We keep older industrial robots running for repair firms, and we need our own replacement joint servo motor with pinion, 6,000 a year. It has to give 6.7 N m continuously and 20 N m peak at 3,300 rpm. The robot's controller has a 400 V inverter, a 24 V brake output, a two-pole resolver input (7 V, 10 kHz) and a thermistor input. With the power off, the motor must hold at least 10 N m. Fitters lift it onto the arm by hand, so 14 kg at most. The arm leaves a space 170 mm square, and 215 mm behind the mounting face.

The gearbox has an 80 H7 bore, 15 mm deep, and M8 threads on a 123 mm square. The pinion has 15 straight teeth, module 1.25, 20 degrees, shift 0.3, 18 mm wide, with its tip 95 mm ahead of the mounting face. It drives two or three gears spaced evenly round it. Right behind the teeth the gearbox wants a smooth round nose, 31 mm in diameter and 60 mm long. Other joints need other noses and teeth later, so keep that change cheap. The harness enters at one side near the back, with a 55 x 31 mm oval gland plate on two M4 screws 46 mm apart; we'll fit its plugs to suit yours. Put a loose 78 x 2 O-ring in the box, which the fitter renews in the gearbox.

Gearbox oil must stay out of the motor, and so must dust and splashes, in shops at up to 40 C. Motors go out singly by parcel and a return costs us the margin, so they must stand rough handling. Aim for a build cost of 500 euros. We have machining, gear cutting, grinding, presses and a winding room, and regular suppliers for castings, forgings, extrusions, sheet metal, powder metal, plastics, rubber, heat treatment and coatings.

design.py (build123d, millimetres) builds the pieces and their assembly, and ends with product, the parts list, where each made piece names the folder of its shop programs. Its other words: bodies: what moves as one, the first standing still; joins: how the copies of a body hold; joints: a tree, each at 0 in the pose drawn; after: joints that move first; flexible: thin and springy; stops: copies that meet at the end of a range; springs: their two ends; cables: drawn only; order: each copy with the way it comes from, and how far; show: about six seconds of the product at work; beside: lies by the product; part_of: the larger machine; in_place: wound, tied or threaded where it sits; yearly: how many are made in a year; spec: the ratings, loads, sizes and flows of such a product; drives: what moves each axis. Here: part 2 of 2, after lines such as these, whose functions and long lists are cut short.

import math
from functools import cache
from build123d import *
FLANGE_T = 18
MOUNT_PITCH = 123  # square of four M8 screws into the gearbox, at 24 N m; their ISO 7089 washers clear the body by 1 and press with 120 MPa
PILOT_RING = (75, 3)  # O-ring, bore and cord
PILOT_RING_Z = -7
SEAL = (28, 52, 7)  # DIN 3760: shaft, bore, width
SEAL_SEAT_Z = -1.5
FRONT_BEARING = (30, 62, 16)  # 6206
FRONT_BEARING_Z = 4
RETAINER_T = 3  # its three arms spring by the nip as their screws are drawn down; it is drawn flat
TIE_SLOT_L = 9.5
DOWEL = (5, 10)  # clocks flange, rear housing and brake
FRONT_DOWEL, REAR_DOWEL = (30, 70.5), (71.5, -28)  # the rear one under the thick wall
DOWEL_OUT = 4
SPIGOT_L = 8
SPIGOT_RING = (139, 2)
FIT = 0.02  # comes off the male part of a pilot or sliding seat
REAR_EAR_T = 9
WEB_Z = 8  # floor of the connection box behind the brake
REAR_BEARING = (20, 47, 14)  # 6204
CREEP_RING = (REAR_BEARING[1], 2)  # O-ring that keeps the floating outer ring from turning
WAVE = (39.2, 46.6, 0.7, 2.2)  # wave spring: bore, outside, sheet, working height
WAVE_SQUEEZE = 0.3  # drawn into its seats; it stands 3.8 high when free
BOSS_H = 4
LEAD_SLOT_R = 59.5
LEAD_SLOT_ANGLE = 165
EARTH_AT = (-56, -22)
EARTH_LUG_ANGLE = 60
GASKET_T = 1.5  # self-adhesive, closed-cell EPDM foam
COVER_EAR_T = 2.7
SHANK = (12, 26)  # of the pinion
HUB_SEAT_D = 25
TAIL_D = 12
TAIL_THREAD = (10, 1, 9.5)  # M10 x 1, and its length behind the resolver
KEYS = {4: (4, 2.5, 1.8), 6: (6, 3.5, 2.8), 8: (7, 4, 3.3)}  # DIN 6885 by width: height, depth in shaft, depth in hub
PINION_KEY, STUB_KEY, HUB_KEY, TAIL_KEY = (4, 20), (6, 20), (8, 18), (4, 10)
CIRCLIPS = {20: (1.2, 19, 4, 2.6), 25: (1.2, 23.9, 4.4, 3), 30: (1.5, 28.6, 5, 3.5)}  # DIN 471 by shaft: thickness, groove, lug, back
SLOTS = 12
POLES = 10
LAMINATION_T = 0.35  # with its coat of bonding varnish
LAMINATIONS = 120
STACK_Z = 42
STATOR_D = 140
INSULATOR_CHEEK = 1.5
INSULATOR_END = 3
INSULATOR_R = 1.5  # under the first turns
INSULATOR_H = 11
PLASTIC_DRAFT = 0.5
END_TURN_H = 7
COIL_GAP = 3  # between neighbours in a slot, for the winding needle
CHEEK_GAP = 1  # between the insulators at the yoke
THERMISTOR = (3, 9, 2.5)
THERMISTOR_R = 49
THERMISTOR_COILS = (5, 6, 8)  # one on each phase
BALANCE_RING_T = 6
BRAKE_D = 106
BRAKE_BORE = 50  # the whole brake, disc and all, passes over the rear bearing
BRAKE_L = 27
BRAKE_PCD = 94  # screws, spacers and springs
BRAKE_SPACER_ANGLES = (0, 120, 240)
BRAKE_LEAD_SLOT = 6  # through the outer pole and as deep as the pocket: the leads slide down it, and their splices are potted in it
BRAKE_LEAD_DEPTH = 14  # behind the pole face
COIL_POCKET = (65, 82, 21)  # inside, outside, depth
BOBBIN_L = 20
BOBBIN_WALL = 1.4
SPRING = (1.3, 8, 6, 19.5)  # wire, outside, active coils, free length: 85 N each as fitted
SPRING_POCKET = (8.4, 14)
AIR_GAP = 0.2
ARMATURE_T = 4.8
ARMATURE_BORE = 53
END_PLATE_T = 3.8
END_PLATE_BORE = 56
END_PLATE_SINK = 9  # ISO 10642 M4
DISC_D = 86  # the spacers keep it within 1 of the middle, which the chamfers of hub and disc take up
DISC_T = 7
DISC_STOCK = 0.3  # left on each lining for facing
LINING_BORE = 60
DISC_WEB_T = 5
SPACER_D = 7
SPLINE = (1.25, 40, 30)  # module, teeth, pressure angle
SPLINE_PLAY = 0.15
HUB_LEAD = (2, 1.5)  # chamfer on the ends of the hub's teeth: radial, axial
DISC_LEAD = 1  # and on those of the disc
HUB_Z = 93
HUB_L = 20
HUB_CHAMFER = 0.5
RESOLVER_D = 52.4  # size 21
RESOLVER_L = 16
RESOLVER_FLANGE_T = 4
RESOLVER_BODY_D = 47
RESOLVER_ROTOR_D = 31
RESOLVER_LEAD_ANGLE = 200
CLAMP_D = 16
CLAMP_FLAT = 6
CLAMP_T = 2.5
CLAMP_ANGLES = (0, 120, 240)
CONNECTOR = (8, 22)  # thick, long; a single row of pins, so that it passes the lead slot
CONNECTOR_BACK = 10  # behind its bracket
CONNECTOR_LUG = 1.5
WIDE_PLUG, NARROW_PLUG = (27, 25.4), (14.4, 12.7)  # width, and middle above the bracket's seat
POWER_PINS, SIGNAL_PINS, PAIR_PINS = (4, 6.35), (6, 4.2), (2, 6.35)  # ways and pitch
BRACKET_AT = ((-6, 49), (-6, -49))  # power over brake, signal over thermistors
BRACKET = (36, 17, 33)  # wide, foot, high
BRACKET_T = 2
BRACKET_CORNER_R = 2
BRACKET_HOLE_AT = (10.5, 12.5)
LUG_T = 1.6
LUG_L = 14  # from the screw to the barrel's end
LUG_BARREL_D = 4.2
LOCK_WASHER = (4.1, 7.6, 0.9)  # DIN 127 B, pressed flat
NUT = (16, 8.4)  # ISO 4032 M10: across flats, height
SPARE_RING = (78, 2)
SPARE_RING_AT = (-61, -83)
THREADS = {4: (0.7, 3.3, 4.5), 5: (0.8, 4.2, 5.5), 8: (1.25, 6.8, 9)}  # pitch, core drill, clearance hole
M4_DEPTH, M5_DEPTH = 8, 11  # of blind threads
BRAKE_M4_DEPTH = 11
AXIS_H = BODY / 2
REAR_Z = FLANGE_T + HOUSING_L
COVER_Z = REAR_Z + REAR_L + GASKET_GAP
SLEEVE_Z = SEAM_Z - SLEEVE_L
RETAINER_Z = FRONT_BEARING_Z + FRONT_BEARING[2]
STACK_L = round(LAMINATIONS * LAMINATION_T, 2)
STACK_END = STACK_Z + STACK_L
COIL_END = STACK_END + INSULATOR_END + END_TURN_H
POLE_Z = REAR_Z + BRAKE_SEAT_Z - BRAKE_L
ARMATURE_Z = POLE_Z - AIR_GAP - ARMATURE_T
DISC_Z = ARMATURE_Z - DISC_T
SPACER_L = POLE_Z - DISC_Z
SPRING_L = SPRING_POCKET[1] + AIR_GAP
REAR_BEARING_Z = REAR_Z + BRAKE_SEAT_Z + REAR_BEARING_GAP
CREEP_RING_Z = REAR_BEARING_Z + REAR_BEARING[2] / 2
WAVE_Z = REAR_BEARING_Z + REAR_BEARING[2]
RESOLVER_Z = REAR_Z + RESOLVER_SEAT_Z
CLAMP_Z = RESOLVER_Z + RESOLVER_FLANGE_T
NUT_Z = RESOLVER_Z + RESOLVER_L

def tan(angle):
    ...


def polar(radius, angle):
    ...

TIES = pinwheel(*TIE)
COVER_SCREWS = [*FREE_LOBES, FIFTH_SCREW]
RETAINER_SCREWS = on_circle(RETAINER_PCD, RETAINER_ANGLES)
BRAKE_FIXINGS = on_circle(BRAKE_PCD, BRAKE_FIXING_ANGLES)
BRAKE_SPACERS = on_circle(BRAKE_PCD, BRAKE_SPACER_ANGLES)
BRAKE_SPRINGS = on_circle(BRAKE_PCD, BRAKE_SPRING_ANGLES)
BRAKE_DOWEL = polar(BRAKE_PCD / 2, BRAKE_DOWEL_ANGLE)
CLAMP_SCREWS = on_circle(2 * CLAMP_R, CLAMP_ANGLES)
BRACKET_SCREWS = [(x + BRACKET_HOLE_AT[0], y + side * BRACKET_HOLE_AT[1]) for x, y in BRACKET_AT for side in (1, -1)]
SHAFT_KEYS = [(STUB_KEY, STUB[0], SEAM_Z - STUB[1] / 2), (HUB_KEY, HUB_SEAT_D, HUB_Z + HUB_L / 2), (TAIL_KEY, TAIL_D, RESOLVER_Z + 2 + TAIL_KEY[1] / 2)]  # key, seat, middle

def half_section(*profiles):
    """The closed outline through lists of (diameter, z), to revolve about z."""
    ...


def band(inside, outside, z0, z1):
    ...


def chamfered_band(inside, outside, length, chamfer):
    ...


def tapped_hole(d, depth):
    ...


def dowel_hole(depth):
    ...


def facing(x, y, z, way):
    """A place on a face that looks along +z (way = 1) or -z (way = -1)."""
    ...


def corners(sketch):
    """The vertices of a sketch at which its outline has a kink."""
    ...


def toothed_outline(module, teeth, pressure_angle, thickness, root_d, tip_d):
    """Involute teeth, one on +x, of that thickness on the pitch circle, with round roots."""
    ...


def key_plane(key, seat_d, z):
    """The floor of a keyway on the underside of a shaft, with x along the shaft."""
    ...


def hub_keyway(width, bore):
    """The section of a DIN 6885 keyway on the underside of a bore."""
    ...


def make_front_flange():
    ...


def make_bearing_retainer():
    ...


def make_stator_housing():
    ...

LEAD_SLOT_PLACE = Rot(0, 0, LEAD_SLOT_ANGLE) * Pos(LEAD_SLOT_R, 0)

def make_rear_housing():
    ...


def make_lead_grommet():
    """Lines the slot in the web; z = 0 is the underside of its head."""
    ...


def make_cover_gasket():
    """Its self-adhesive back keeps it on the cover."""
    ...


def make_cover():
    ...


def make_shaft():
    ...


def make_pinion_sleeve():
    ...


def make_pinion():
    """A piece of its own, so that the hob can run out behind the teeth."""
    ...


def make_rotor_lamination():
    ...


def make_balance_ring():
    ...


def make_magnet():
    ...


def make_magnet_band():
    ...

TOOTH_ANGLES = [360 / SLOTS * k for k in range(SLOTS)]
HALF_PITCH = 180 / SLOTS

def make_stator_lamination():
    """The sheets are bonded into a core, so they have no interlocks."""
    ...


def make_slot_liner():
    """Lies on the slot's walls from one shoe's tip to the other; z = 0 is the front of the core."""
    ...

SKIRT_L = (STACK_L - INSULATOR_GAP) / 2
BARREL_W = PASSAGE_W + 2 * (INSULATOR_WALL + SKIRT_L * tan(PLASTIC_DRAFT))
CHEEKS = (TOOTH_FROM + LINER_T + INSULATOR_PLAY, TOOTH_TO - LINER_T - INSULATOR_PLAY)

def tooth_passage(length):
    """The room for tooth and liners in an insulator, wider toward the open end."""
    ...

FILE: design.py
def make_tooth_insulator():
    """Half a bobbin for the tooth on +x; z = 0 is the end of the core."""
    with BuildPart() as insulator:
        with BuildSketch(Plane.YZ.offset(sum(CHEEKS) / 2)) as barrel:
            half = BARREL_W / 2 - (SKIRT_L + INSULATOR_END) * tan(PLASTIC_DRAFT)
            Polygon((half, INSULATOR_END), (-half, INSULATOR_END), (-BARREL_W / 2, -SKIRT_L), (BARREL_W / 2, -SKIRT_L), align=None)
            fillet(barrel.vertices().group_by(Axis.Y)[-1], INSULATOR_R)
        extrude(amount=(CHEEKS[1] - CHEEKS[0] - INSULATOR_CHEEK) / 2, both=True)
        for x, align, gap in zip(CHEEKS, (Align.MIN, Align.MAX), (COIL_GAP, CHEEK_GAP)):
            with BuildSketch(Plane.XY.offset(-SKIRT_L)):
                with Locations((x, 0)):
                    Rectangle(INSULATOR_CHEEK, 2 * min(x, CHEEKS[1] - INSULATOR_CHEEK) * tan(HALF_PITCH) - gap, align=(align, Align.CENTER))
            extrude(amount=SKIRT_L + INSULATOR_H, taper=PLASTIC_DRAFT)
        add(tooth_passage(STATOR_D), mode=Mode.SUBTRACT)
    return insulator.part


def make_coil():
    """44 turns round the tooth on +x, clockwise as seen from the bore, deeper toward the yoke as the slot is; z = 0 is the middle of the core."""
    inner = STACK_L + 2 * INSULATOR_END
    with BuildPart() as coil:
        for x in (CHEEKS[0] + INSULATOR_CHEEK, CHEEKS[1] - INSULATOR_CHEEK):
            with BuildSketch(Plane.YZ.offset(x)):
                RectangleRounded(2 * x * tan(HALF_PITCH) - COIL_GAP, inner + 2 * END_TURN_H, 6)
        loft(ruled=True)
        with BuildSketch(Plane.YZ):
            RectangleRounded(BARREL_W, inner, INSULATOR_R)
        extrude(amount=STATOR_D, mode=Mode.SUBTRACT)
    return coil.part


def make_thermistor():
    with BuildPart() as bead:
        with BuildSketch():
            RectangleRounded(*THERMISTOR[:2], 1)
        extrude(amount=THERMISTOR[2])
        fillet(bead.faces().sort_by(Axis.Z)[-1].edges(), 0.8)
    return bead.part


# ================================================================ brake
BRAKE_BODY_D = BRAKE_D - 0.2


def brake_lead_slot():
    with BuildSketch() as slot:
        Rectangle(BRAKE_D, BRAKE_LEAD_SLOT, rotation=LEAD_SLOT_ANGLE, align=(Align.MIN, Align.CENTER))
        Circle(sum(COIL_POCKET[:2]) / 4, mode=Mode.SUBTRACT)
    return slot.sketch


def brake_blank(stock=0.0):
    """The pressed magnet body; z = 0 is the pole face, which is ground."""
    with BuildPart() as blank:
        revolve(half_section([(BRAKE_BORE, -stock), (BRAKE_BODY_D, -stock), (BRAKE_BODY_D, BRAKE_L - 0.6), (BRAKE_D - 0.6, BRAKE_L - 0.6), (BRAKE_D - 1.8, BRAKE_L), (BRAKE_BORE, BRAKE_L)]), Axis.Z)
        revolve(band(*COIL_POCKET[:2], -stock, COIL_POCKET[2]), Axis.Z, mode=Mode.SUBTRACT)
        extrude(Pos(0, 0, -stock) * brake_lead_slot(), COIL_POCKET[2] + stock, mode=Mode.SUBTRACT)
        with BuildSketch(Plane.XY.offset(-stock)):
            with Locations(*BRAKE_SPRINGS):
                Circle(SPRING_POCKET[0] / 2)
        extrude(amount=SPRING_POCKET[1] + stock, mode=Mode.SUBTRACT)
    return blank.part


def make_brake_body():
    with BuildPart() as body:
        add(brake_blank())
        with Locations(*[facing(*at, 0, -1) for at in BRAKE_SPACERS]):
            add(tapped_hole(4, BRAKE_M4_DEPTH), mode=Mode.SUBTRACT)
        with Locations(*[facing(*at, BRAKE_L, 1) for at in BRAKE_FIXINGS]):
            add(tapped_hole(5, M5_DEPTH), mode=Mode.SUBTRACT)
        with Locations(facing(*BRAKE_DOWEL, BRAKE_L, 1)):
            add(dowel_hole(DOWEL[1] - DOWEL_OUT), mode=Mode.SUBTRACT)
    return body.part


BOBBIN_BORE = COIL_POCKET[0] + 0.2
BOBBIN_D = COIL_POCKET[1] - 0.4
BOBBIN_BARREL = BOBBIN_BORE + 2 * BOBBIN_WALL
BOBBIN_CHANNEL = [(BOBBIN_D, BOBBIN_WALL - 0.3), (BOBBIN_BARREL, BOBBIN_WALL), (BOBBIN_BARREL, BOBBIN_L - BOBBIN_WALL), (BOBBIN_D, BOBBIN_L - BOBBIN_WALL + 0.3)]


def make_brake_bobbin():
    flare = BOBBIN_L * tan(PLASTIC_DRAFT)
    with BuildPart() as bobbin:
        revolve(half_section([(BOBBIN_BORE, BOBBIN_L), (BOBBIN_BORE + 2 * flare, 0), (BOBBIN_D, 0)], BOBBIN_CHANNEL, [(BOBBIN_D, BOBBIN_L)]), Axis.Z)
    return bobbin.part


def make_brake_coil():
    with BuildPart() as coil:
        revolve(band(BOBBIN_BARREL, BOBBIN_D - 0.6, BOBBIN_WALL, BOBBIN_L - BOBBIN_WALL), Axis.Z)
    return coil.part


def make_brake_spring():
    with BuildPart() as spring:
        revolve(band(SPRING[1] - 2 * SPRING[0], SPRING[1], 0, SPRING_L), Axis.Z)
    return spring.part


def make_armature():
    with BuildPart() as armature:
        with BuildSketch():
            Circle(BRAKE_D / 2)
            Circle(ARMATURE_BORE / 2, mode=Mode.SUBTRACT)
            with PolarLocations(BRAKE_PCD / 2 + SPACER_D, len(BRAKE_SPACERS), BRAKE_SPACER_ANGLES[0]):  # the spacers take its torque
                SlotCenterToCenter(2 * SPACER_D, SPACER_D + 0.3, mode=Mode.SUBTRACT)
        extrude(amount=ARMATURE_T)
    return armature.part


def make_end_plate():
    with BuildPart() as plate:
        revolve(band(END_PLATE_BORE, BRAKE_D, 0, END_PLATE_T), Axis.Z)
        with Locations(*[facing(*at, 0, -1) for at in BRAKE_SPACERS]):
            CounterSinkHole(THREADS[4][2] / 2, END_PLATE_SINK / 2, END_PLATE_T, 90)
    return plate.part


SPLINE_ROOT_D, SPLINE_TIP_D = SPLINE[0] * (SPLINE[1] - 1.4), SPLINE[0] * (SPLINE[1] + 1)
HUB_NOSE_D = SPLINE_TIP_D - 0.4 - 2 * HUB_LEAD[0]


def spline_outline(play=0.0):
    module, teeth, angle = SPLINE
    return toothed_outline(module, teeth, angle, module * math.pi / 2 + play, SPLINE_ROOT_D + 4 * play, SPLINE_TIP_D + 4 * play)


def disc_blank(stock):
    """The pressed disc, with stock on both linings; the hub enters at the top, where the spline is wider and chamfered."""
    step, under, over = (DISC_T - DISC_WEB_T) / 2, -stock, DISC_T + stock
    web, lining, mouth = LINING_BORE - 2 * step, LINING_BORE + 2 * stock, SPLINE_TIP_D + 1.5
    with BuildPart() as blank:
        lead_in = [(mouth, DISC_T - step), (SPLINE_ROOT_D, DISC_T - step - DISC_LEAD), (0, DISC_T - step - DISC_LEAD)]
        revolve(half_section([(0, step), (web, step), (lining, under), (DISC_D - 0.3, under), (DISC_D, over), (lining, over), (web, DISC_T - step)], lead_in), Axis.Z)
        loft([Pos(0, 0, step) * spline_outline(SPLINE_PLAY), Pos(0, 0, DISC_T - step) * spline_outline(SPLINE_PLAY + 0.12)], ruled=True, mode=Mode.SUBTRACT)  # drafted
    return blank.part


def make_friction_disc():
    """Faced to thickness, since that sets the air gap."""
    with BuildPart() as disc:
        add(disc_blank(DISC_STOCK))
        revolve(band(0, BRAKE_D, 0, DISC_T), Axis.Z, mode=Mode.INTERSECT)
    return disc.part


def hub_lead_in():
    """What a shelf in the die takes off the ends of the teeth: a chamfer that ends in a narrow flat."""
    with BuildPart() as corner:
        revolve(half_section([(HUB_NOSE_D, 0), (HUB_NOSE_D + 2 * HUB_LEAD[0], HUB_LEAD[1]), (BRAKE_D, HUB_LEAD[1]), (BRAKE_D, 0)]), Axis.Z)
    return corner.part


def make_brake_hub():
    """z = 0 is the end that enters the disc."""
    with BuildPart() as hub:
        extrude(spline_outline(), HUB_L)
        add(hub_lead_in(), mode=Mode.SUBTRACT)
        with Locations(facing(0, 0, 0, -1), facing(0, 0, HUB_L, 1)):
            CounterSinkHole(HUB_SEAT_D / 2, HUB_SEAT_D / 2 + HUB_CHAMFER, HUB_L, 90)
        extrude(hub_keyway(HUB_KEY[0], HUB_SEAT_D), HUB_L, mode=Mode.SUBTRACT)
    return hub.part


def make_brake_spacer():
    with BuildPart() as spacer:
        revolve(chamfered_band(4.3, SPACER_D, SPACER_L, 0.2), Axis.Z)
    return spacer.part


# ================================================================ resolver and connectors
def make_resolver_stator():
    bore = RESOLVER_ROTOR_D + 0.6
    with BuildPart() as stator:
        case = [(RESOLVER_D - 1, 0), (RESOLVER_D - FIT, 0.5), (RESOLVER_D - FIT, RESOLVER_FLANGE_T), (RESOLVER_BODY_D, RESOLVER_FLANGE_T), (RESOLVER_BODY_D, RESOLVER_L - 0.5), (RESOLVER_BODY_D - 1, RESOLVER_L)]
        revolve(half_section(case, [(bore + 10, RESOLVER_L), (bore + 9, RESOLVER_L - 1), (bore, RESOLVER_L - 1), (bore, 1), (bore + 9, 1), (bore + 10, 0)]), Axis.Z)
    return stator.part


def make_resolver_rotor():
    with BuildPart() as rotor:
        revolve(chamfered_band(TAIL_D, REAR_BEARING[0], RESOLVER_L, 0.5), Axis.Z)
        revolve(band(TAIL_D, RESOLVER_ROTOR_D, 1.5, RESOLVER_L - 1.5), Axis.Z)
        revolve(band(RESOLVER_ROTOR_D - 5, RESOLVER_ROTOR_D, 6, 7.5), Axis.Z, mode=Mode.SUBTRACT)  # between transformer and resolver core
        extrude(hub_keyway(TAIL_KEY[0], TAIL_D), RESOLVER_L, mode=Mode.SUBTRACT)
    return rotor.part


def make_resolver_clamp():
    """A cam washer: turned flat side in, it lets the resolver pass."""
    # Tightened to 0.8 N m, it leans by a degree, with its toe on the resolver and its heel on the boss; it is drawn level
    with BuildPart() as clamp:
        with BuildSketch() as cam:
            Circle(CLAMP_D / 2)
            with Locations((CLAMP_FLAT, 0)):
                Rectangle(CLAMP_D, CLAMP_D, align=(Align.MIN, Align.CENTER), mode=Mode.SUBTRACT)
            fillet(corners(cam), 1.5)
            Circle(THREADS[4][2] / 2, mode=Mode.SUBTRACT)
        extrude(amount=CLAMP_T)
    return clamp.part


BRACKET_WINDOWS = [(width + 0.3, CONNECTOR[0] + 0.3, 0.6, height) for width, height in (WIDE_PLUG, NARROW_PLUG)]  # wide, high, corner radius, middle


def make_connector_bracket():
    width, foot, high = BRACKET
    t = BRACKET_T
    with BuildPart() as bracket:
        with BuildSketch(Plane.XZ) as section:
            Polygon((0, 0), (foot, 0), (foot, t), (t, t), (t, high), (0, high), align=None)
            fillet(section.vertices().sort_by_distance((t, t, 0))[0], t)
            fillet(section.vertices().sort_by_distance((0, 0, 0))[0], 2 * t)
        extrude(amount=width / 2, both=True)
        fillet(bracket.edges().filter_by(Axis.X).group_by(Axis.Z)[-1] + bracket.edges().filter_by(Axis.Z).group_by(Axis.X)[-1], BRACKET_CORNER_R)
        with BuildSketch(Plane.YZ):
            for *window, middle in BRACKET_WINDOWS:
                with Locations((0, middle)):
                    RectangleRounded(*window)
        extrude(amount=t, mode=Mode.SUBTRACT)
        with Locations(*[(BRACKET_HOLE_AT[0], side * BRACKET_HOLE_AT[1], t) for side in (1, -1)]):
            Hole(THREADS[4][2] / 2, t)
    return bracket.part


def connector(width, pins, key_side):
    """A panel housing that opens toward +x. It goes into its window from behind, with its leads on, until its stop lugs bear on x = 0."""
    (thick, length), (ways, pitch) = CONNECTOR, pins
    front, barb, edge = length - CONNECTOR_BACK, BRACKET_T + 0.2, width / 2
    with BuildPart() as housing:
        with BuildSketch(Plane.YZ.offset(-CONNECTOR_BACK)):
            RectangleRounded(width, thick, 1)
        extrude(amount=length)
        with BuildSketch(Plane.YZ):  # stop lugs
            Rectangle(width + 2 * CONNECTOR_LUG, thick / 2)
        extrude(amount=-CONNECTOR_LUG)
        with BuildSketch(Plane.YZ.offset(front)):  # the mouth, with a key rib
            RectangleRounded(width - 2, thick - 2, 0.5)
            with Locations((key_side * pitch, thick / 2 - 1)):
                Rectangle(1.2, 2, mode=Mode.SUBTRACT)
        extrude(amount=1 - front, mode=Mode.SUBTRACT)
        with BuildSketch(Plane.YZ.offset(1)):  # pins
            with GridLocations(pitch, 0, ways, 1):
                Circle(pitch / 6)
        extrude(amount=8)
        for way in (1, -1):  # lances that snap in front of the bracket
            with BuildSketch():
                with Locations((1, way * edge)):
                    Rectangle(front - 3, 2.4, align=(Align.MIN, Align.CENTER))
            extrude(amount=2.4, both=True, mode=Mode.SUBTRACT)
            with BuildSketch():
                Polygon(*[(x, way * y) for x, y in ((barb, edge - 1), (front - 1, edge - 1), (front - 1, edge), (barb + 4, edge), (barb, edge + 0.7))][::way], align=None)
            extrude(amount=1.8, both=True)
    return housing.part


def make_power_connector():
    return connector(WIDE_PLUG[0], POWER_PINS, 1)


def make_signal_connector():
    return connector(WIDE_PLUG[0], SIGNAL_PINS, -1)


def make_brake_connector():
    return connector(NARROW_PLUG[0], PAIR_PINS, 0.8)


def make_thermistor_connector():
    return connector(NARROW_PLUG[0], PAIR_PINS, -0.8)


def make_earth_lug():
    with BuildPart() as lug:
        with BuildSketch():
            Circle(4)
            Rectangle(LUG_L - 6, LUG_BARREL_D - 1, align=(Align.MIN, Align.CENTER))
            Circle(4.3 / 2, mode=Mode.SUBTRACT)
        extrude(amount=LUG_T)
        with BuildSketch(Plane.YZ.offset(LUG_L)):
            with Locations((0, LUG_BARREL_D / 2)):
                Circle(LUG_BARREL_D / 2)
        extrude(amount=-7)
    return lug.part


# ================================================================ standard parts
def bearing_ring(size, outer):
    """One ring of a sealed ball bearing; balls, cage and seals go with the outer one."""
    bore, outside, width = size
    land, rim = bore + 0.32 * (outside - bore), outside - 0.32 * (outside - bore)
    pitch_r, ball_r = (bore + outside) / 4, 0.145 * (outside - bore)
    with BuildPart() as ring:
        if outer:
            revolve(chamfered_band(rim, outside, width, 0.6), Axis.Z)
            for z in (0.8, width - 1.8):
                revolve(band(land + 0.4, rim + 2, z, z + 1), Axis.Z)
            with Locations((0, 0, width / 2)):
                Torus(pitch_r, ball_r)  # the row of balls
        else:
            revolve(chamfered_band(bore, land, width, 0.6), Axis.Z)
            with Locations((0, 0, width / 2)):
                Torus(pitch_r, ball_r + 0.02, mode=Mode.SUBTRACT)
    return ring.part


def make_front_bearing_inner():
    return bearing_ring(FRONT_BEARING, False)


def make_front_bearing_outer():
    return bearing_ring(FRONT_BEARING, True)


def make_rear_bearing_inner():
    return bearing_ring(REAR_BEARING, False)


def make_rear_bearing_outer():
    return bearing_ring(REAR_BEARING, True)


def make_wave_spring():
    bore, outside, sheet, high = WAVE
    wave = (high + WAVE_SQUEEZE - sheet) / 2
    rims = [Edge.make_spline([(*polar(d / 2, a), wave + wave * math.cos(math.radians(3 * a))) for a in range(0, 360, 10)], periodic=True) for d in (bore, outside)]
    with BuildPart() as spring:
        extrude(Face.make_surface_from_curves(*rims), amount=sheet, dir=(0, 0, 1))
    return spring.part


def make_shaft_seal():
    """Type AS: the air side lies on z = 0, the sprung lip faces the oil at +z."""
    r, h, w = SEAL[0] / 2, (SEAL[1] - SEAL[0]) / 2, SEAL[2]
    case = [(0.93, 0), (1, 0.1), (1, 0.9), (0.93, 1), (0.76, 1), (0.72, 0.95), (0.72, 0.28)]
    lips = [(0.3, 0.28), (0.25, 0.42), (0.3, 0.56), (0.3, 0.76), (0.36, 0.8), (0.36, 0.88), (0.3, 0.95), (0.23, 0.95), (-0.04, 0.72), (0.205, 0.28), (0.21, 0.18), (-0.01, 0.1), (-0.01, 0.04), (0.22, 0)]
    with BuildPart() as seal:
        with BuildSketch(Plane.XZ):
            with BuildLine():
                Polyline(*[(r + a * h, b * w) for a, b in case], *[(r + a * w, b * w) for a, b in lips], close=True)
            make_face()
            with Locations((r + 0.34 * w, 0.66 * w)):
                Circle(0.07 * w)  # garter spring
        revolve(axis=Axis.Z)
    return seal.part


def o_ring(bore, cord):
    with BuildPart() as ring:
        Torus((bore + cord) / 2, cord / 2)
    return ring.part


def make_pilot_o_ring():
    return o_ring(*PILOT_RING)


def make_housing_o_ring():
    return o_ring(*SPIGOT_RING)


def make_bearing_o_ring():
    return o_ring(*CREEP_RING)


def make_spare_o_ring():
    return o_ring(*SPARE_RING)


def circlip(shaft):
    thickness, groove, lug, back = CIRCLIPS[shaft]
    inner, gap, wide = groove / 2, 4, 4
    with BuildPart() as ring:
        with BuildSketch():
            with Locations((0, 0.2 * back)):
                Circle(inner + 0.8 * back)
            with Locations((0, -0.6 * inner)):
                Rectangle(gap + 2 * wide, inner + lug, align=(Align.CENTER, Align.MAX))
            Circle(inner + lug, mode=Mode.INTERSECT)
            Circle(inner, mode=Mode.SUBTRACT)
            Rectangle(gap, inner + 2 * lug, align=(Align.CENTER, Align.MAX), mode=Mode.SUBTRACT)
            down = math.sqrt((inner + lug - 2) ** 2 - ((gap + wide) / 2) ** 2)
            with Locations(*[(side * (gap + wide) / 2, -down) for side in (1, -1)]):
                Circle(1, mode=Mode.SUBTRACT)  # for the pliers
        extrude(amount=thickness)
    return ring.part


def make_front_circlip():
    return circlip(FRONT_BEARING[0])


def make_hub_circlip():
    return circlip(HUB_SEAT_D)


def make_rear_circlip():
    return circlip(REAR_BEARING[0])


def parallel_key(width, length):
    with BuildPart() as key:
        with BuildSketch():
            SlotOverall(length, width)
        extrude(amount=KEYS[width][0])
        chamfer(key.faces().filter_by(Plane.XY).edges(), 0.2)
    return key.part


def make_pinion_key():
    return parallel_key(*PINION_KEY)


def make_sleeve_key():
    return parallel_key(*STUB_KEY)


def make_hub_key():
    return parallel_key(*HUB_KEY)


def make_resolver_key():
    return parallel_key(*TAIL_KEY)


def make_dowel():
    d, length = DOWEL
    with BuildPart() as pin:
        revolve(half_section([(0, 0), (d - 0.6, 0), (d, 0.8), (d, length - 0.8), (d - 0.6, length), (0, length)]), Axis.Z)
    return pin.part


def socket_screw(d, length, head, socket, socket_depth):
    top = head[-1][1]
    with BuildPart() as screw:
        revolve(half_section([(0, -length), (0.8 * d, -length), (d, 0.1 * d - length)], head, [(0, top)]), Axis.Z)
        with BuildSketch(Plane.XY.offset(top)):
            RegularPolygon(socket / 2, 6, major_radius=False)
        extrude(amount=-socket_depth, mode=Mode.SUBTRACT)
    return screw.part


def cap_screw(d, length, head_d, socket):
    return socket_screw(d, length, [(d, 0), (head_d, 0), (head_d, 0.9 * d), (head_d - 0.2 * d, d)], socket, 0.55 * d)


def make_housing_screw():
    return cap_screw(8, 25, 13, 6)


def make_screw_m5():
    return cap_screw(5, 12, 8.5, 4)


def make_screw_m4():
    return cap_screw(4, 8, 7, 3)


def make_brake_screw():
    return socket_screw(4, 25, [(4, -2.48), (8.96, 0)], 2.5, 1.8)


def make_cover_screw():
    with BuildPart() as screw:
        revolve(half_section([(0, -12), (3.8, -12), (5, -11.4), (5, 0), (9.5, 0), (9.5, 3.7), (0, 3.7)]), Axis.Z)
        fillet(screw.faces().sort_by(Axis.Z)[-1].edges(), 2)
        with BuildSketch(Plane.XY.offset(3.7)):  # cross recess
            Rectangle(4.8, 1.1)
            Rectangle(1.1, 4.8)
        extrude(amount=-2.4, mode=Mode.SUBTRACT)
    return screw.part


def make_resolver_nut():
    flats, high = NUT
    with BuildPart() as nut:
        with BuildSketch():
            RegularPolygon(flats / 2, 6, major_radius=False)
        extrude(amount=high)
        revolve(half_section([(TAIL_THREAD[0], 0), (flats - 0.4, 0), (flats + 3, 1), (flats + 3, high - 1), (flats - 0.4, high), (TAIL_THREAD[0], high)]), Axis.Z, mode=Mode.INTERSECT)
    return nut.part


def make_lock_washer():
    with BuildPart() as washer:
        revolve(band(*LOCK_WASHER[:2], 0, LOCK_WASHER[2]), Axis.Z, 354)
    return washer.part


# ================================================================ places
MOTOR = Location(Plane((0, 0, AXIS_H), x_dir=(0, 1, 0), z_dir=(1, 0, 0)))


def at(z, xy=(0, 0), way=1, turn=0):
    """A place in the motor: z behind the mounting face, looking back (way = 1) or forward, turned about its own axis."""
    return MOTOR * Pos(*xy, z) * Rot(0, 0, turn) * Rot(0 if way > 0 else 180, 0, 0)


def point(x, y, z):
    return [round(v, 2) for v in (z, x, y + AXIS_H)]


def heading(x, y, z):
    return [round(v, 3) for v in (z, x, y)]


SEAT_Z = REAR_Z + WEB_Z + BOSS_H  # of the brackets and the earth lug
CONNECTORS = {name: ((*BRACKET_AT[k], SEAT_Z + plug[1]), pins) for name, k, plug, pins in (
    ("power", 0, WIDE_PLUG, POWER_PINS), ("brake", 0, NARROW_PLUG, PAIR_PINS), ("signal", 1, WIDE_PLUG, SIGNAL_PINS), ("thermistor", 1, NARROW_PLUG, PAIR_PINS))}
BOBBIN_Z = POLE_Z + COIL_POCKET[2] - BOBBIN_L

# ================================================================ wiring
BACK, FORWARD, RIGHT = (0, 0, 1), (0, 0, -1), (1, 0, 0)
TERMINAL_R = 56.5  # where the wire ends leave a coil
TERMINAL_ANGLE = 6  # a coil's start lies so far before its tooth, its finish so far after
LINK_R = 64.5  # lane of the links
# Coils in series, from the lead to the star point, as (tooth, sense). All are wound alike; the current enters at the start for 1, at the finish for -1.
# A tooth is 150 electrical degrees, so each phase sums to 3.86 coils, at 285, 165 and 45 degrees.
PHASES = {"U": ((8, -1), (9, 1), (2, 1), (3, -1)), "V": ((6, 1), (7, -1), (0, -1), (1, 1)), "W": ((5, 1), (4, -1), (10, 1), (11, -1))}


def wire(d, colour, *stops):
    return {"d": d, "finish": f"{colour} plastic", "through": [["frame", point(*place), heading(*way)] for place, way in stops]}


def round_about(radius, angle, z, turn, climb=0.0):
    """A stop of a wire that runs round the axis, anticlockwise for turn = 1."""
    return (*polar(radius, angle), z), (*polar(turn, angle + 90), climb)


def terminal(angle, way):
    return (*polar(TERMINAL_R, angle), COIL_END), way


def way_in(tooth, sense):
    """The angle of the end at which the current enters a coil."""
    return TOOTH_ANGLES[tooth] - sense * TERMINAL_ANGLE


def way_out(tooth, sense):
    return TOOTH_ANGLES[tooth] + sense * TERMINAL_ANGLE


def link(start, end, rise):
    """A sleeved length of winding wire between two coil ends, the shorter way round."""
    sweep = (end - start + 181) % 360 - 181
    turn = math.copysign(1, sweep)
    first, last = start + turn * rise, start + sweep - turn * rise
    count = math.ceil(abs(last - first) / 35)
    way = [round_about(LINK_R, first + (last - first) * k / count, COIL_END + rise, turn) for k in range(count + 1)]
    return wire(1.6, "white", terminal(start, BACK), *way, terminal(end, FORWARD))


def through_slot(lane, out=0.0):
    """Two stops, before and behind the web, for a lead that lies so far along the slot."""
    (x, y), (dx, dy) = polar(LEAD_SLOT_R + out, LEAD_SLOT_ANGLE), polar(lane, LEAD_SLOT_ANGLE + 90)
    return [((x + dx, y + dy, REAR_Z + z), BACK) for z in (0, WEB_Z + 1)]


def pin(name, number):
    """The back of a connector's pin; 1 lies nearest the wall."""
    (x, y, z), (ways, pitch) = CONNECTORS[name]
    return (x - CONNECTOR_BACK, y + math.copysign(1, y) * ((ways + 1) / 2 - number) * pitch, z), RIGHT


def to_pin(name, number, lane):
    """From beside the hub, at that radius, round to a pin."""
    end = pin(name, number)
    side = 1 if end[0][1] > 0 else -1
    return [round_about(lane, side * 137, end[0][2], -side), end]


def winding_links():
    links = []
    for (a, b, c, d), rise in zip(PHASES.values(), (14, 17, 20)):
        links += [link(way_out(*a), way_in(*b), 11), link(way_out(*b), way_in(*c), rise), link(way_out(*c), way_in(*d), 11)]
    u, v, w = (way_out(*coils[-1]) for coils in PHASES.values())
    return [*links, link(v, u, 23), link(v, w, 23)]  # the last two make the star point


def phase_leads():
    u, v, w = (way_in(*coils[0]) for coils in PHASES.values())
    return [wire(2.6, "blue", terminal(u, BACK), round_about(60, u - 20, COIL_END + 21, -1, 0.2), round_about(64, 180, COIL_END + 25, -1, 0.2), *through_slot(-5, 1.5), *to_pin("power", 1, 66)),
            wire(2.6, "red", terminal(v, BACK), ((*polar(TERMINAL_R, v), COIL_END + 8), BACK), *through_slot(-8.5), *to_pin("power", 2, 61)),
            wire(2.6, "black", terminal(w, BACK), *through_slot(-12, -1), *to_pin("power", 3, 55))]


def brake_leads():
    leads = []
    for lane, number, colour, radius in ((-1, 1, "red", 51), (1, 2, "black", 48)):
        (dx, dy), out, z = polar(lane, LEAD_SLOT_ANGLE + 90), (*polar(1, LEAD_SLOT_ANGLE), 0), POLE_Z + BRAKE_LEAD_DEPTH
        radial = [((x + dx, y + dy, z), out) for x, y in (polar(BOBBIN_D / 2 - 0.3, LEAD_SLOT_ANGLE), polar(BRAKE_D / 2, LEAD_SLOT_ANGLE))]
        leads.append(wire(1.5, colour, *radial, *through_slot(lane, 1), *to_pin("brake", number, radius)))
    return leads


def thermistor_leads():
    def end(coil, side, way):
        (x, y), (dx, dy) = polar(THERMISTOR_R, TOOTH_ANGLES[coil]), polar(side * THERMISTOR[1] / 2, TOOTH_ANGLES[coil] + 90)
        return (x + dx, y + dy, COIL_END + THERMISTOR[2] / 2), (*polar(way, TOOTH_ANGLES[coil] + 90), 0)

    a, b, c = THERMISTOR_COILS
    first, last, z = TOOTH_ANGLES[a] - 15, TOOTH_ANGLES[c] + 15, pin("thermistor", 1)[0][2]
    return [wire(1, "yellow", end(a, 1, 1), end(b, -1, 1)), wire(1, "yellow", end(b, 1, 1), round_about(THERMISTOR_R, (TOOTH_ANGLES[b] + TOOTH_ANGLES[c]) / 2, COIL_END + THERMISTOR[2] / 2, 1), end(c, -1, 1)),
            wire(1, "yellow", end(a, -1, -1), ((*polar(55, first), COIL_END + 7), BACK), round_about(66, first + 18, COIL_END + 16, 1, 0.1), round_about(60, 167, COIL_END + 20, 1, 0.8), *through_slot(8, 2), round_about(58, 195, z, 1), *to_pin("thermistor", 2, 55)),
            wire(1, "yellow", end(c, 1, 1), ((*polar(55, last), COIL_END + 7), BACK), round_about(56, last - 18, COIL_END + 27, -1, 0.2), round_about(56, 195, COIL_END + 33, -1, 0.2), *through_slot(12),
                 round_about(62, 198, z, 1), *to_pin("thermistor", 1, 61))]


def resolver_leads():
    leads = []
    for number, colour in enumerate(("red", "white", "black", "green", "yellow", "blue"), 1):
        out, end = SIGNAL_PINS[0] - number, pin("signal", number)
        angle, z = RESOLVER_LEAD_ANGLE - 4 * out, end[0][2]
        start = (*polar(RESOLVER_BODY_D / 2, angle), z), (*polar(1, angle), 0)
        leads.append(wire(1.1, colour, start, round_about(42 + 4 * out, 220, z, 1), end))
    return leads


def earth_lead():
    (dx, dy), z = polar(LUG_L, EARTH_LUG_ANGLE), pin("power", 4)[0][2]
    start = (EARTH_AT[0] + dx, EARTH_AT[1] + dy, SEAT_Z + LUG_BARREL_D / 2), (*polar(1, EARTH_LUG_ANGLE), 0)
    return wire(2.6, "green", start, round_about(42, 168, z - 10, -1, 0.7), round_about(46, 137, z, -1), pin("power", 4))


if __name__ == "__main__":
    stator_lamination, liner, insulator, coil = make_stator_lamination(), make_slot_liner(), make_tooth_insulator(), make_coil()
    rotor_lamination, magnet = make_rotor_lamination(), make_magnet()
    housing_screw, screw_m5, screw_m4, cover_screw = make_housing_screw(), make_screw_m5(), make_screw_m4(), make_cover_screw()
    layers = [STACK_Z + k * LAMINATION_T for k in range(LAMINATIONS)]
    assembly = Compound(children=[
        at(0) * make_front_flange(),  # Front flange-1
        at(FLANGE_T) * make_stator_housing(),  # Stator housing-1
        at(REAR_Z) * make_rear_housing(),  # Rear housing-1
        at(REAR_Z + WEB_Z) * LEAD_SLOT_PLACE * make_lead_grommet(),  # Lead grommet-1
        at(COVER_Z - GASKET_T) * make_cover_gasket(),  # Cover gasket-1
        at(COVER_Z) * make_cover(),  # Cover-1
        *[at(TIE_SLOT_L, xy, -1) * housing_screw for xy in TIES],  # Housing screw
        *[at(REAR_Z + REAR_EAR_T, xy) * housing_screw for xy in TIES],  # Housing screw
        *[at(COVER_Z + COVER_EAR_T, xy) * cover_screw for xy in COVER_SCREWS],  # Cover screw
        *[at(z, xy) * make_dowel() for z, xy in ((FLANGE_T - DOWEL_OUT, FRONT_DOWEL), (REAR_Z + DOWEL_OUT - DOWEL[1], REAR_DOWEL), (POLE_Z + BRAKE_L + DOWEL_OUT - DOWEL[1], BRAKE_DOWEL))],  # Dowel
        *[at(z) * make_housing_o_ring() for z in (FLANGE_T + SPIGOT_L / 2, REAR_Z - SPIGOT_L / 2)],  # Housing O-ring
        at(PILOT_RING_Z) * make_pilot_o_ring(),  # Pilot O-ring-1
        at(SEAL_SEAT_Z, way=-1) * make_shaft_seal(),  # Shaft seal-1
        at(0) * make_shaft(),  # Shaft-1
        at(SLEEVE_Z) * make_pinion_sleeve(),  # Pinion sleeve-1
        at(SLEEVE_Z) * make_pinion(),  # Pinion-1
        MOTOR * Location(key_plane(PINION_KEY, SHANK[0], SLEEVE_Z + SHANK[1] / 2)) * make_pinion_key(),  # Pinion key-1
        MOTOR * Location(key_plane(*SHAFT_KEYS[0])) * make_sleeve_key(),  # Sleeve key-1
        MOTOR * Location(key_plane(*SHAFT_KEYS[1])) * make_hub_key(),  # Hub key-1
        MOTOR * Location(key_plane(*SHAFT_KEYS[2])) * make_resolver_key(),  # Resolver key-1
        at(FRONT_BEARING_Z) * make_front_bearing_inner(),  # Front bearing inner-1
        at(FRONT_BEARING_Z) * make_front_bearing_outer(),  # Front bearing outer-1
        at(FRONT_BEARING_Z, way=-1) * make_front_circlip(),  # Front circlip-1
        at(RETAINER_Z) * make_bearing_retainer(),  # Bearing retainer-1
        *[at(RETAINER_Z + RETAINER_T, xy) * screw_m5 for xy in RETAINER_SCREWS],  # Screw M5
        at(REAR_BEARING_Z) * make_rear_bearing_inner(),  # Rear bearing inner-1
        at(REAR_BEARING_Z) * make_rear_bearing_outer(),  # Rear bearing outer-1

        at(CREEP_RING_Z) * make_bearing_o_ring(),  # Bearing O-ring-1
        at(WAVE_Z) * make_rear_circlip(),  # Rear circlip-1
        at(WAVE_Z - WAVE_SQUEEZE / 2) * make_wave_spring(),  # Wave spring-1
        *[at(z) * stator_lamination for z in layers],  # Stator lamination
        *[at(STACK_Z, turn=angle) * liner for angle in TOOTH_ANGLES],  # Slot liner
        *[at(z, way=way, turn=angle) * insulator for z, way in ((STACK_Z, -1), (STACK_END, 1)) for angle in TOOTH_ANGLES],  # Tooth insulator
        *[at(STACK_Z + STACK_L / 2, turn=angle) * coil for angle in TOOTH_ANGLES],  # Coil
        *[at(COIL_END, polar(THERMISTOR_R, TOOTH_ANGLES[k]), turn=TOOTH_ANGLES[k]) * make_thermistor() for k in THERMISTOR_COILS],  # Thermistor
        *[at(z) * rotor_lamination for z in layers],  # Rotor lamination
        *[at(z) * make_balance_ring() for z in (STACK_Z - BALANCE_RING_T, STACK_END)],  # Balance ring
        *[at(STACK_Z, turn=360 / POLES * k) * magnet for k in range(POLES)],  # Magnet
        at(STACK_Z) * make_magnet_band(),  # Magnet band-1
        at(POLE_Z) * make_brake_body(),  # Brake body-1
        at(BOBBIN_Z) * make_brake_bobbin(),  # Brake bobbin-1
        at(BOBBIN_Z) * make_brake_coil(),  # Brake coil-1
        *[at(POLE_Z - AIR_GAP, xy) * make_brake_spring() for xy in BRAKE_SPRINGS],  # Brake spring
        at(ARMATURE_Z) * make_armature(),  # Armature-1
        at(ARMATURE_Z, way=-1) * make_friction_disc(),  # Friction disc-1
        at(DISC_Z - END_PLATE_T) * make_end_plate(),  # End plate-1
        *[at(DISC_Z, xy) * make_brake_spacer() for xy in BRAKE_SPACERS],  # Brake spacer
        *[at(DISC_Z - END_PLATE_T, xy, -1) * make_brake_screw() for xy in BRAKE_SPACERS],  # Brake screw
        at(HUB_Z + HUB_L, way=-1, turn=180) * make_brake_hub(),  # Brake hub-1
        at(HUB_Z + HUB_L) * make_hub_circlip(),  # Hub circlip-1
        *[at(REAR_Z + WEB_Z, xy) * screw_m5 for xy in BRAKE_FIXINGS],  # Screw M5
        at(RESOLVER_Z) * make_resolver_stator(),  # Resolver stator-1
        at(RESOLVER_Z) * make_resolver_rotor(),  # Resolver rotor-1
        at(NUT_Z) * make_resolver_nut(),  # Resolver nut-1
        *[at(CLAMP_Z, xy, turn=angle) * make_resolver_clamp() for xy, angle in zip(CLAMP_SCREWS, CLAMP_ANGLES)],  # Resolver clamp
        *[at(CLAMP_Z + CLAMP_T, xy) * screw_m4 for xy in CLAMP_SCREWS],  # Screw M4
        *[at(SEAT_Z, xy) * make_connector_bracket() for xy in BRACKET_AT],  # Connector bracket
        *[at(SEAT_Z + BRACKET_T, xy) * screw_m4 for xy in BRACKET_SCREWS],  # Screw M4
        MOTOR * Pos(*CONNECTORS["power"][0]) * make_power_connector(),  # Power connector-1
        MOTOR * Pos(*CONNECTORS["brake"][0]) * make_brake_connector(),  # Brake connector-1
        MOTOR * Pos(*CONNECTORS["signal"][0]) * make_signal_connector(),  # Signal connector-1
        MOTOR * Pos(*CONNECTORS["thermistor"][0]) * make_thermistor_connector(),  # Thermistor connector-1
        at(SEAT_Z, EARTH_AT, turn=EARTH_LUG_ANGLE) * make_earth_lug(),  # Earth lug-1
        at(SEAT_Z + LUG_T, EARTH_AT) * make_lock_washer(),  # Lock washer-1
        at(SEAT_Z + LUG_T + LOCK_WASHER[2], EARTH_AT) * screw_m4,  # Screw M4
        Pos(*SPARE_RING_AT, SPARE_RING[1] / 2) * make_spare_o_ring(),  # Spare O-ring-1
    ])


def copies(piece, last, first=1):
    return [f"{piece}-{k}" for k in range(first, last + 1)]


def made(name, material, finish):
    return name, {"folder": name.lower().replace(" ", "_"), "material": material, "finish": finish}


def put(names, way, travel):
    return {"put": [names] if isinstance(names, str) else names, "from": way, "travel": travel}


PAINT = "#d8dad2 paint"
FRONT, REAR, BELOW = [-1, 0, 0], [1, 0, 0], [0, 0, -1]
ON_AXIS = {"at": point(0, 0, 0), "axis": REAR}
STATOR_CORE, ROTOR_CORE = copies("Stator lamination", LAMINATIONS), copies("Rotor lamination", LAMINATIONS)
LINERS, INSULATORS, COILS, MAGNETS = copies("Slot liner", SLOTS), copies("Tooth insulator", 2 * SLOTS), copies("Coil", SLOTS), copies("Magnet", POLES)
SPRINGS = copies("Brake spring", len(BRAKE_SPRINGS))
SHAFT_KEY_NAMES = ["Sleeve key-1", "Hub key-1", "Resolver key-1"]
FRONT_BEARING_NAME, REAR_BEARING_NAME = "ball bearing 6206-2RS C3, 30 x 62 x 16", "BEARING 6204"
SNAP_IN = [[0, CONNECTOR_BACK - CONNECTOR[1] - 0.5, 0], [60, 0, 0]]
RESOLVER_NAME = "frameless brushless resolver, size 21, 2 poles, 7 V 10 kHz, bore 12"

product = {
    "name": "Robot joint servo motor with pinion",
    "yearly": 6000,
    "pieces": dict([
        made("Front flange", "aluminium A356", PAINT),  # T6
        made("Stator housing", "aluminium 6063-T6", PAINT),
        made("Rear housing", "aluminium A380", PAINT),
        made("Cover", "aluminium A380", PAINT),
        made("Cover gasket", "foam", "#aeb1a9 rubber"),
        made("Lead grommet", "silicone", "black rubber"),
        made("Shaft", "alloy steel 42CrMo4", "bright steel"),
        made("Pinion sleeve", "alloy steel 42CrMo4", "bright steel"),
        made("Pinion", "case-hardening steel 16MnCr5", "blackened steel"),
        made("Bearing retainer", "structural steel S355", "zinc steel"),
        made("Stator lamination", "electrical steel M270-35A", "grey steel"),
        made("Tooth insulator", "PPS-GF40", "black plastic"),  # class F, as the winding and its thermistors are; flame-retardant by nature
        made("Rotor lamination", "electrical steel M270-35A", "grey steel"),
        made("Balance ring", "aluminium 6061-T6", "aluminium"),
        made("Brake body", "sintered steel", "blackened steel"),  # soft magnetic iron, without carbon
        made("Brake bobbin", "PBT-GF30 V0", "white plastic"),
        made("Brake spring", "spring steel", "bright steel"),
        made("Armature", "mild steel S235", "nickel"),
        made("End plate", "mild steel S235", "nickel"),
        made("Friction disc", "bakelite", "#5a4630 plastic"),  # a lining compound of phenolic resin and fibre
        made("Brake hub", "sintered steel", "grey steel"),
        made("Resolver clamp", "structural steel S355", "zinc steel"),
        made("Connector bracket", "mild steel S235", "zinc steel"),
    ]) | {
        "Coil": {"bought": "enamelled copper winding wire 1.12 mm, class 200, 44 turns", "material": "copper", "finish": "copper", "grams": 55},
        "Brake coil": {"bought": "enamelled copper winding wire 0.375 mm, 570 turns, 24 V 28 W", "material": "copper", "finish": "copper", "grams": 132},
        "Slot liner": {"bought": "aramid slot paper 0.25 mm, 45 wide, class H, cut and creased from the roll", "material": "aramid paper", "finish": "#e8dfc0 plastic", "grams": 0.7},
        "Magnet": {"bought": "NdFeB N42UH rotor magnet 19 x 4.4 x 41.5, nickel plated", "material": "NdFeB", "finish": "nickel", "grams": 23.3},
        "Magnet band": {"bought": "resin-impregnated glass banding tape 0.2 mm, two layers", "material": "glass fibre", "finish": "#c9c48a plastic", "grams": 7.5},
        "Thermistor": {"bought": "PTC thermistor DIN 44082, 155 C", "material": "epoxy", "finish": "blue plastic", "grams": 0.3},
        "Front bearing inner": {"bought": FRONT_BEARING_NAME, "material": "bearing steel 100Cr6", "finish": "bright steel", "grams": 60},
        "Front bearing outer": {"bought": FRONT_BEARING_NAME, "material": "bearing steel 100Cr6", "finish": "bright steel", "grams": 140},
        "Rear bearing inner": {"bought": REAR_BEARING_NAME},
        "Rear bearing outer": {"bought": REAR_BEARING_NAME},
        "Wave spring": {"bought": "wave spring washer for bearing 6204, 46.6 x 39.2 x 0.7, 180 N", "material": "spring steel", "finish": "bright steel", "grams": 2.7, "flexible": True},
        "Shaft seal": {"bought": "rotary shaft seal 28 x 52 x 7, type AS, FKM", "material": "rubber FKM", "finish": "#5c4033 rubber", "grams": 22},
        "Pilot O-ring": {"bought": "ORING 75x3"},
        "Housing O-ring": {"bought": "ORING 139x2"},
        "Bearing O-ring": {"bought": "ORING 47x2"},
        "Spare O-ring": {"bought": "ORING 78x2"},
        "Resolver stator": {"bought": RESOLVER_NAME, "material": "steel and copper", "finish": "grey steel", "grams": 105},
        "Resolver rotor": {"bought": RESOLVER_NAME, "material": "steel and copper", "finish": "copper", "grams": 58},
        "Resolver nut": {"bought": "ISO4032 M10x1"},
        "Power connector": {"bought": "4-way keyed panel connector, 6.35 pitch, 600 V 19 A", "material": "PA6 V0", "finish": "white plastic", "grams": 5},
        "Signal connector": {"bought": "6-way keyed panel connector, 4.2 pitch, gold contacts", "material": "PA6 V0", "finish": "black plastic", "grams": 4},
        "Brake connector": {"bought": "2-way keyed panel connector, 6.35 pitch, 600 V 19 A, key A", "material": "PA6 V0", "finish": "white plastic", "grams": 2.5},
        "Thermistor connector": {"bought": "2-way keyed panel connector, 6.35 pitch, gold contacts, key B", "material": "PA6 V0", "finish": "black plastic", "grams": 2.5},
        "Earth lug": {"bought": "bare ring terminal 2.5 mm2, M4", "material": "copper, tinned", "finish": "tin", "grams": 1.2},
        "Lock washer": {"bought": "spring lock washer M4, DIN 127 B, 4.1 x 7.6 x 0.9", "material": "zinc steel", "finish": "zinc steel", "grams": 0.2},
        "Brake spacer": {"bought": "steel spacer sleeve 4.3 x 7 x 12, ground ends", "material": "steel C45", "finish": "bright steel", "grams": 2.2},
        "Housing screw": {"bought": "ISO4762 M8x25", "finish": PAINT},
        "Cover screw": {"bought": "ISO7045 M5x12", "finish": PAINT},
        "Screw M5": {"bought": "ISO4762 M5x12"},
        "Screw M4": {"bought": "ISO4762 M4x8"},
        "Brake screw": {"bought": "ISO10642 M4x25"},
        "Dowel": {"bought": "ISO2338 5x10"},
    } | {
        name: {"bought": f"parallel key DIN6885 A {w} x {KEYS[w][0]} x {length}, steel C45", "material": "steel C45", "finish": "bright steel"}
        for name, (w, length) in {"Pinion key": PINION_KEY, "Sleeve key": STUB_KEY, "Hub key": HUB_KEY, "Resolver key": TAIL_KEY}.items()
    } | {
        name: {"bought": f"shaft circlip DIN 471 {d} x {CIRCLIPS[d][0]}", "material": "spring steel", "finish": "blackened spring steel", "flexible": True}
        for name, d in {"Front circlip": FRONT_BEARING[0], "Hub circlip": HUB_SEAT_D, "Rear circlip": REAR_BEARING[0]}.items()
    },
    "bodies": {
        "frame": ["Stator housing-1"],
        # The friction disc turns with the rotor, but floats on its spline and finds the middle when the brake opens
        "rotor": ["Shaft-1", "Pinion sleeve-1", "Pinion-1", "Pinion key-1", *SHAFT_KEY_NAMES, *ROTOR_CORE, *MAGNETS, "Magnet band-1", "Balance ring-1", "Balance ring-2",
                  "Front bearing inner-1", "Rear bearing inner-1", "Front circlip-1", "Hub circlip-1", "Rear circlip-1", "Brake hub-1", "Friction disc-1", "Resolver rotor-1", "Resolver nut-1"],
        "armature": ["Armature-1"],
    },
    # The resolver nut and the screws get thread locker, save the earth screw with its lock washer; it is not listed as a join
    "joins": [
        *[[*pair, "glue"] for core in (STATOR_CORE, ROTOR_CORE) for pair in zip(core, core[1:])],  # bonding varnish, cured under pressure
        *[[sheet, "Stator housing-1", "press"] for sheet in STATOR_CORE],  # shrunk in
        *[[sheet, "Shaft-1", "press"] for sheet in ROTOR_CORE],  # shrunk on
        *[[name, STATOR_CORE[0], "glue"] for name in LINERS],
        *[[name, STATOR_CORE[0 if k < SLOTS else -1], "glue"] for k, name in enumerate(INSULATORS)],
        *[[COILS[k % SLOTS], name, "glue"] for k, name in enumerate(INSULATORS)],
        *[[f"Thermistor-{n}", COILS[k], "glue"] for n, k in enumerate(THERMISTOR_COILS, 1)],
        *[[name, ROTOR_CORE[0], "glue"] for name in MAGNETS],  # north and south out in turn; each is bonded to all the sheets
        *[["Magnet band-1", name, "glue"] for name in MAGNETS],
        *[[name, "Shaft-1", "press"] for name in ("Balance ring-1", "Balance ring-2", "Pinion sleeve-1", "Front bearing inner-1", "Rear bearing inner-1")],
        ["Pinion-1", "Pinion sleeve-1", "press"],
        ["Front bearing outer-1", "Front flange-1", "press"],
        ["Shaft seal-1", "Front flange-1", "press"],
        ["Dowel-3", "Brake body-1", "press"],
        ["Cover gasket-1", "Cover-1", "glue"],  # self-adhesive
        ["Lead grommet-1", "Rear housing-1", "snap"],
        ["Brake coil-1", "Brake bobbin-1", "glue"],  # potted
        ["Brake bobbin-1", "Brake body-1", "glue"],
        *[[name, "Connector bracket-1", "snap"] for name in ("Power connector-1", "Brake connector-1")],
        *[[name, "Connector bracket-2", "snap"] for name in ("Signal connector-1", "Thermistor connector-1")],
    ],
    "joints": [
        {"name": "brake", "type": "slide", "on": "frame", "moves": "armature", **ON_AXIS, "range": [0, AIR_GAP]},
        {"name": "shaft", "type": "hinge", "on": "frame", "moves": "rotor", **ON_AXIS, "after": {"brake": AIR_GAP}},
    ],
    "stops": [
        {"joint": "brake", "at": 0, "between": ["Armature-1", "Friction disc-1"]},
        {"joint": "brake", "at": AIR_GAP, "between": ["Armature-1", "Brake body-1"]},
    ],
    "springs": [{"copy": name, "from": ["frame", point(*xy, POLE_Z + SPRING_POCKET[1])], "to": ["armature", point(*xy, POLE_Z - AIR_GAP)]} for name, xy in zip(SPRINGS, BRAKE_SPRINGS)],
    "drives": [
        # 176 turns a phase give 1.1 N m an ampere; 3,300 rpm. Six springs of 85 N on two linings of 37 mm mean radius hold 13 N m at a friction of 0.35,
        # twice the rated torque; the peak only speeds the arm up and slows it. Hot and on 21.6 V, the coil opens the brake up to a gap of 0.37.
        {"joint": "shaft", "by": ["Coil-1", "Magnet-1"], "rated": 6.7, "peak": 20, "speed": 3300 * 6, "brake": True},
    ],
    # Fuses, inverter with its current limit, brake relay and stop circuit are in the robot's controller, the resolver's converter in the robot's base.
    # The robot's harness brings its own gland plate and seal, which close the side opening and grip the cables; it plugs into the four connectors.
    # Stator, brake and resolver each come with their own connectors crimped on, and come off without cutting a lead or drawing a contact.
    # Motor: inverter on 3 x 400 V; at 3,300 rpm, 240 V and 6.1 A rated, 310 V and 18 A peak; power pins 1 to 3, 2.5 mm2 leads, four coils a phase, star point.
    # Earth: power pin 4, 2.5 mm2 lead, lug, lock washer and a screw of its own on a bare boss of the rear housing.
    # Brake: 24 V DC, 1.15 A, from the brake relay, which the stop circuit opens; brake pins 1 (plus) and 2 (minus).
    # Resolver: 7 V 10 kHz, 50 mA; excitation, sine and cosine pairs on signal pins 1 to 6.
    # Thermistors: 2.5 V, 1 mA, from the controller's overheat input; three in series between thermistor pins 1 and 2.
    # The leads are laced to the end turns before the stator is varnished; the lacing is not drawn
    "cables": [*phase_leads(), *winding_links(), earth_lead(), *brake_leads(), *resolver_leads(), *thermistor_leads()],
    "order": [
        {"put": ["Stator housing-1"]},
        put("Dowel-1", FRONT, 12),
        put("Dowel-2", REAR, 12),
        {"group": "stator", "steps": [
            *[put(sheet, REAR, 2) for sheet in STATOR_CORE],  # on a mandrel; pressed to length and baked into one core
            put(LINERS, REAR, 46),
            put(INSULATORS[:SLOTS], FRONT, 25),
            put(INSULATORS[SLOTS:], REAR, 25),
            {"put": COILS, "in_place": "wound"},
            put(copies("Thermistor", 3), REAR, 30),
        ]},
        put("@stator", FRONT, 105),  # into the heated housing, turned by its notches so that the leads lie under the lead slot
        {"group": "rear", "steps": [
            {"put": ["Rear housing-1"]},
            put("Wave spring-1", FRONT, 36),
            put("Bearing O-ring-1", FRONT, 26),
            put("Housing O-ring-2", FRONT, 10),
            {"group": "brake", "steps": [
                {"put": ["Brake body-1"]},
                put("Dowel-3", REAR, 12),
                {"group": "brake magnet", "steps": [{"put": ["Brake bobbin-1"]}, {"put": ["Brake coil-1"], "in_place": "wound"}]},
                put("@brake magnet", FRONT, 24),
                put(SPRINGS, FRONT, 20),
                put("Armature-1", FRONT, 30),
                put(copies("Brake spacer", 3), FRONT, 38),
                put("Friction disc-1", FRONT, 42),  # on a centring mandrel, until the screws are tight
                put("End plate-1", FRONT, 55),
                put(copies("Brake screw", 3), FRONT, 75),
            ]},
            put("@brake", FRONT, 20),
            put(copies("Screw M5", 6, 4), REAR, 55),
        ]},
        put("@rear", REAR, 50),  # the stator's plugs go through the lead slot first, and their laced leads are drawn up as it closes, in sight through the empty bore
        put(copies("Housing screw", 8, 5), REAR, 65),
        put("Lead grommet-1", REAR, 50),
        {"group": "rotor", "steps": [
            *[put(sheet, REAR, 2) for sheet in ROTOR_CORE],  # baked into one core likewise
            {"group": "shaft", "steps": [{"put": ["Shaft-1"]}, put("Balance ring-1", REAR, 155)]},
            put("@shaft", FRONT, 155),  # into the heated core
            *[put(name, heading(*polar(1, 360 / POLES * k), 0), 12) for k, name in enumerate(MAGNETS)],
            put("Balance ring-2", REAR, 107),
            {"put": ["Magnet band-1"], "in_place": "wound"},
            put(SHAFT_KEY_NAMES, BELOW, 10),
            put("Brake hub-1", REAR, 98),
            put("Hub circlip-1", REAR, 80),
            put(["Rear bearing inner-1", "Rear bearing outer-1"], REAR, 48),
            put("Rear circlip-1", REAR, 35),
            put("Bearing retainer-1", FRONT, 70),
            put(["Front bearing inner-1", "Front bearing outer-1"], FRONT, 66),
            put("Front circlip-1", FRONT, 50),
            put("Front flange-1", FRONT, 72),
            put(copies("Screw M5", 3), REAR, 13),
            put("Housing O-ring-1", REAR, 10),
            put("Shaft seal-1", FRONT, 45),
            put("Pinion sleeve-1", FRONT, 30),  # the shaft stands on its tail in the press, so the bearings take no load
            {"group": "pinion", "steps": [{"put": ["Pinion-1"]}, put("Pinion key-1", BELOW, 8)]},
            put("@pinion", FRONT, 30),
        ]},
        put("@rotor", FRONT, 180),  # between centres, with 24 V on the brake so that the disc floats; the pinion is turned until the hub drops into it
        put(copies("Housing screw", 4), FRONT, 40),
        put(["Resolver stator-1", "Resolver rotor-1"], REAR, 30),
        put("Resolver nut-1", REAR, 15),
        put(copies("Resolver clamp", 3), REAR, 25),
        put(copies("Screw M4", 3), REAR, 30),
        put(copies("Connector bracket", 2), REAR, 40),
        put(copies("Screw M4", 7, 4), REAR, 45),
        put("Earth lug-1", REAR, 40),
        put("Lock washer-1", REAR, 40),
        put("Screw M4-8", REAR, 45),
        {"put": ["Brake connector-1", "Thermistor connector-1"], "path": SNAP_IN},
        {"put": ["Power connector-1", "Signal connector-1"], "path": SNAP_IN},
        {"group": "cover", "steps": [{"put": ["Cover-1"]}, put("Cover gasket-1", FRONT, 10)]},
        put("@cover", REAR, 15),
        put(copies("Cover screw", 5), REAR, 22),
        put("Pilot O-ring-1", FRONT, 95),
        put("Spare O-ring-1", [0, 0, 1], 20),
    ],
    "show": [{"move": {"brake": AIR_GAP}, "seconds": 0.4}, {"move": {"shaft": 720}, "seconds": 2.6}, {"move": {"shaft": 0}, "seconds": 2.6}, {"move": {"brake": 0}, "seconds": 0.4}],
    "part_of": "industrial robot",  # the pinion drives two or three gears of a cycloidal reducer at once, so their side forces cancel
    "beside": ["Spare O-ring-1"],
    "spec": {
        "grams": 12650,
        "volts": 400,
        "watts": 2315,
        "mates": [["Front flange-1", f"holes {MOUNT_PITCH}"]],
        "loads": [{"joint": "shaft", "newton_metres": 20}],
    },
}
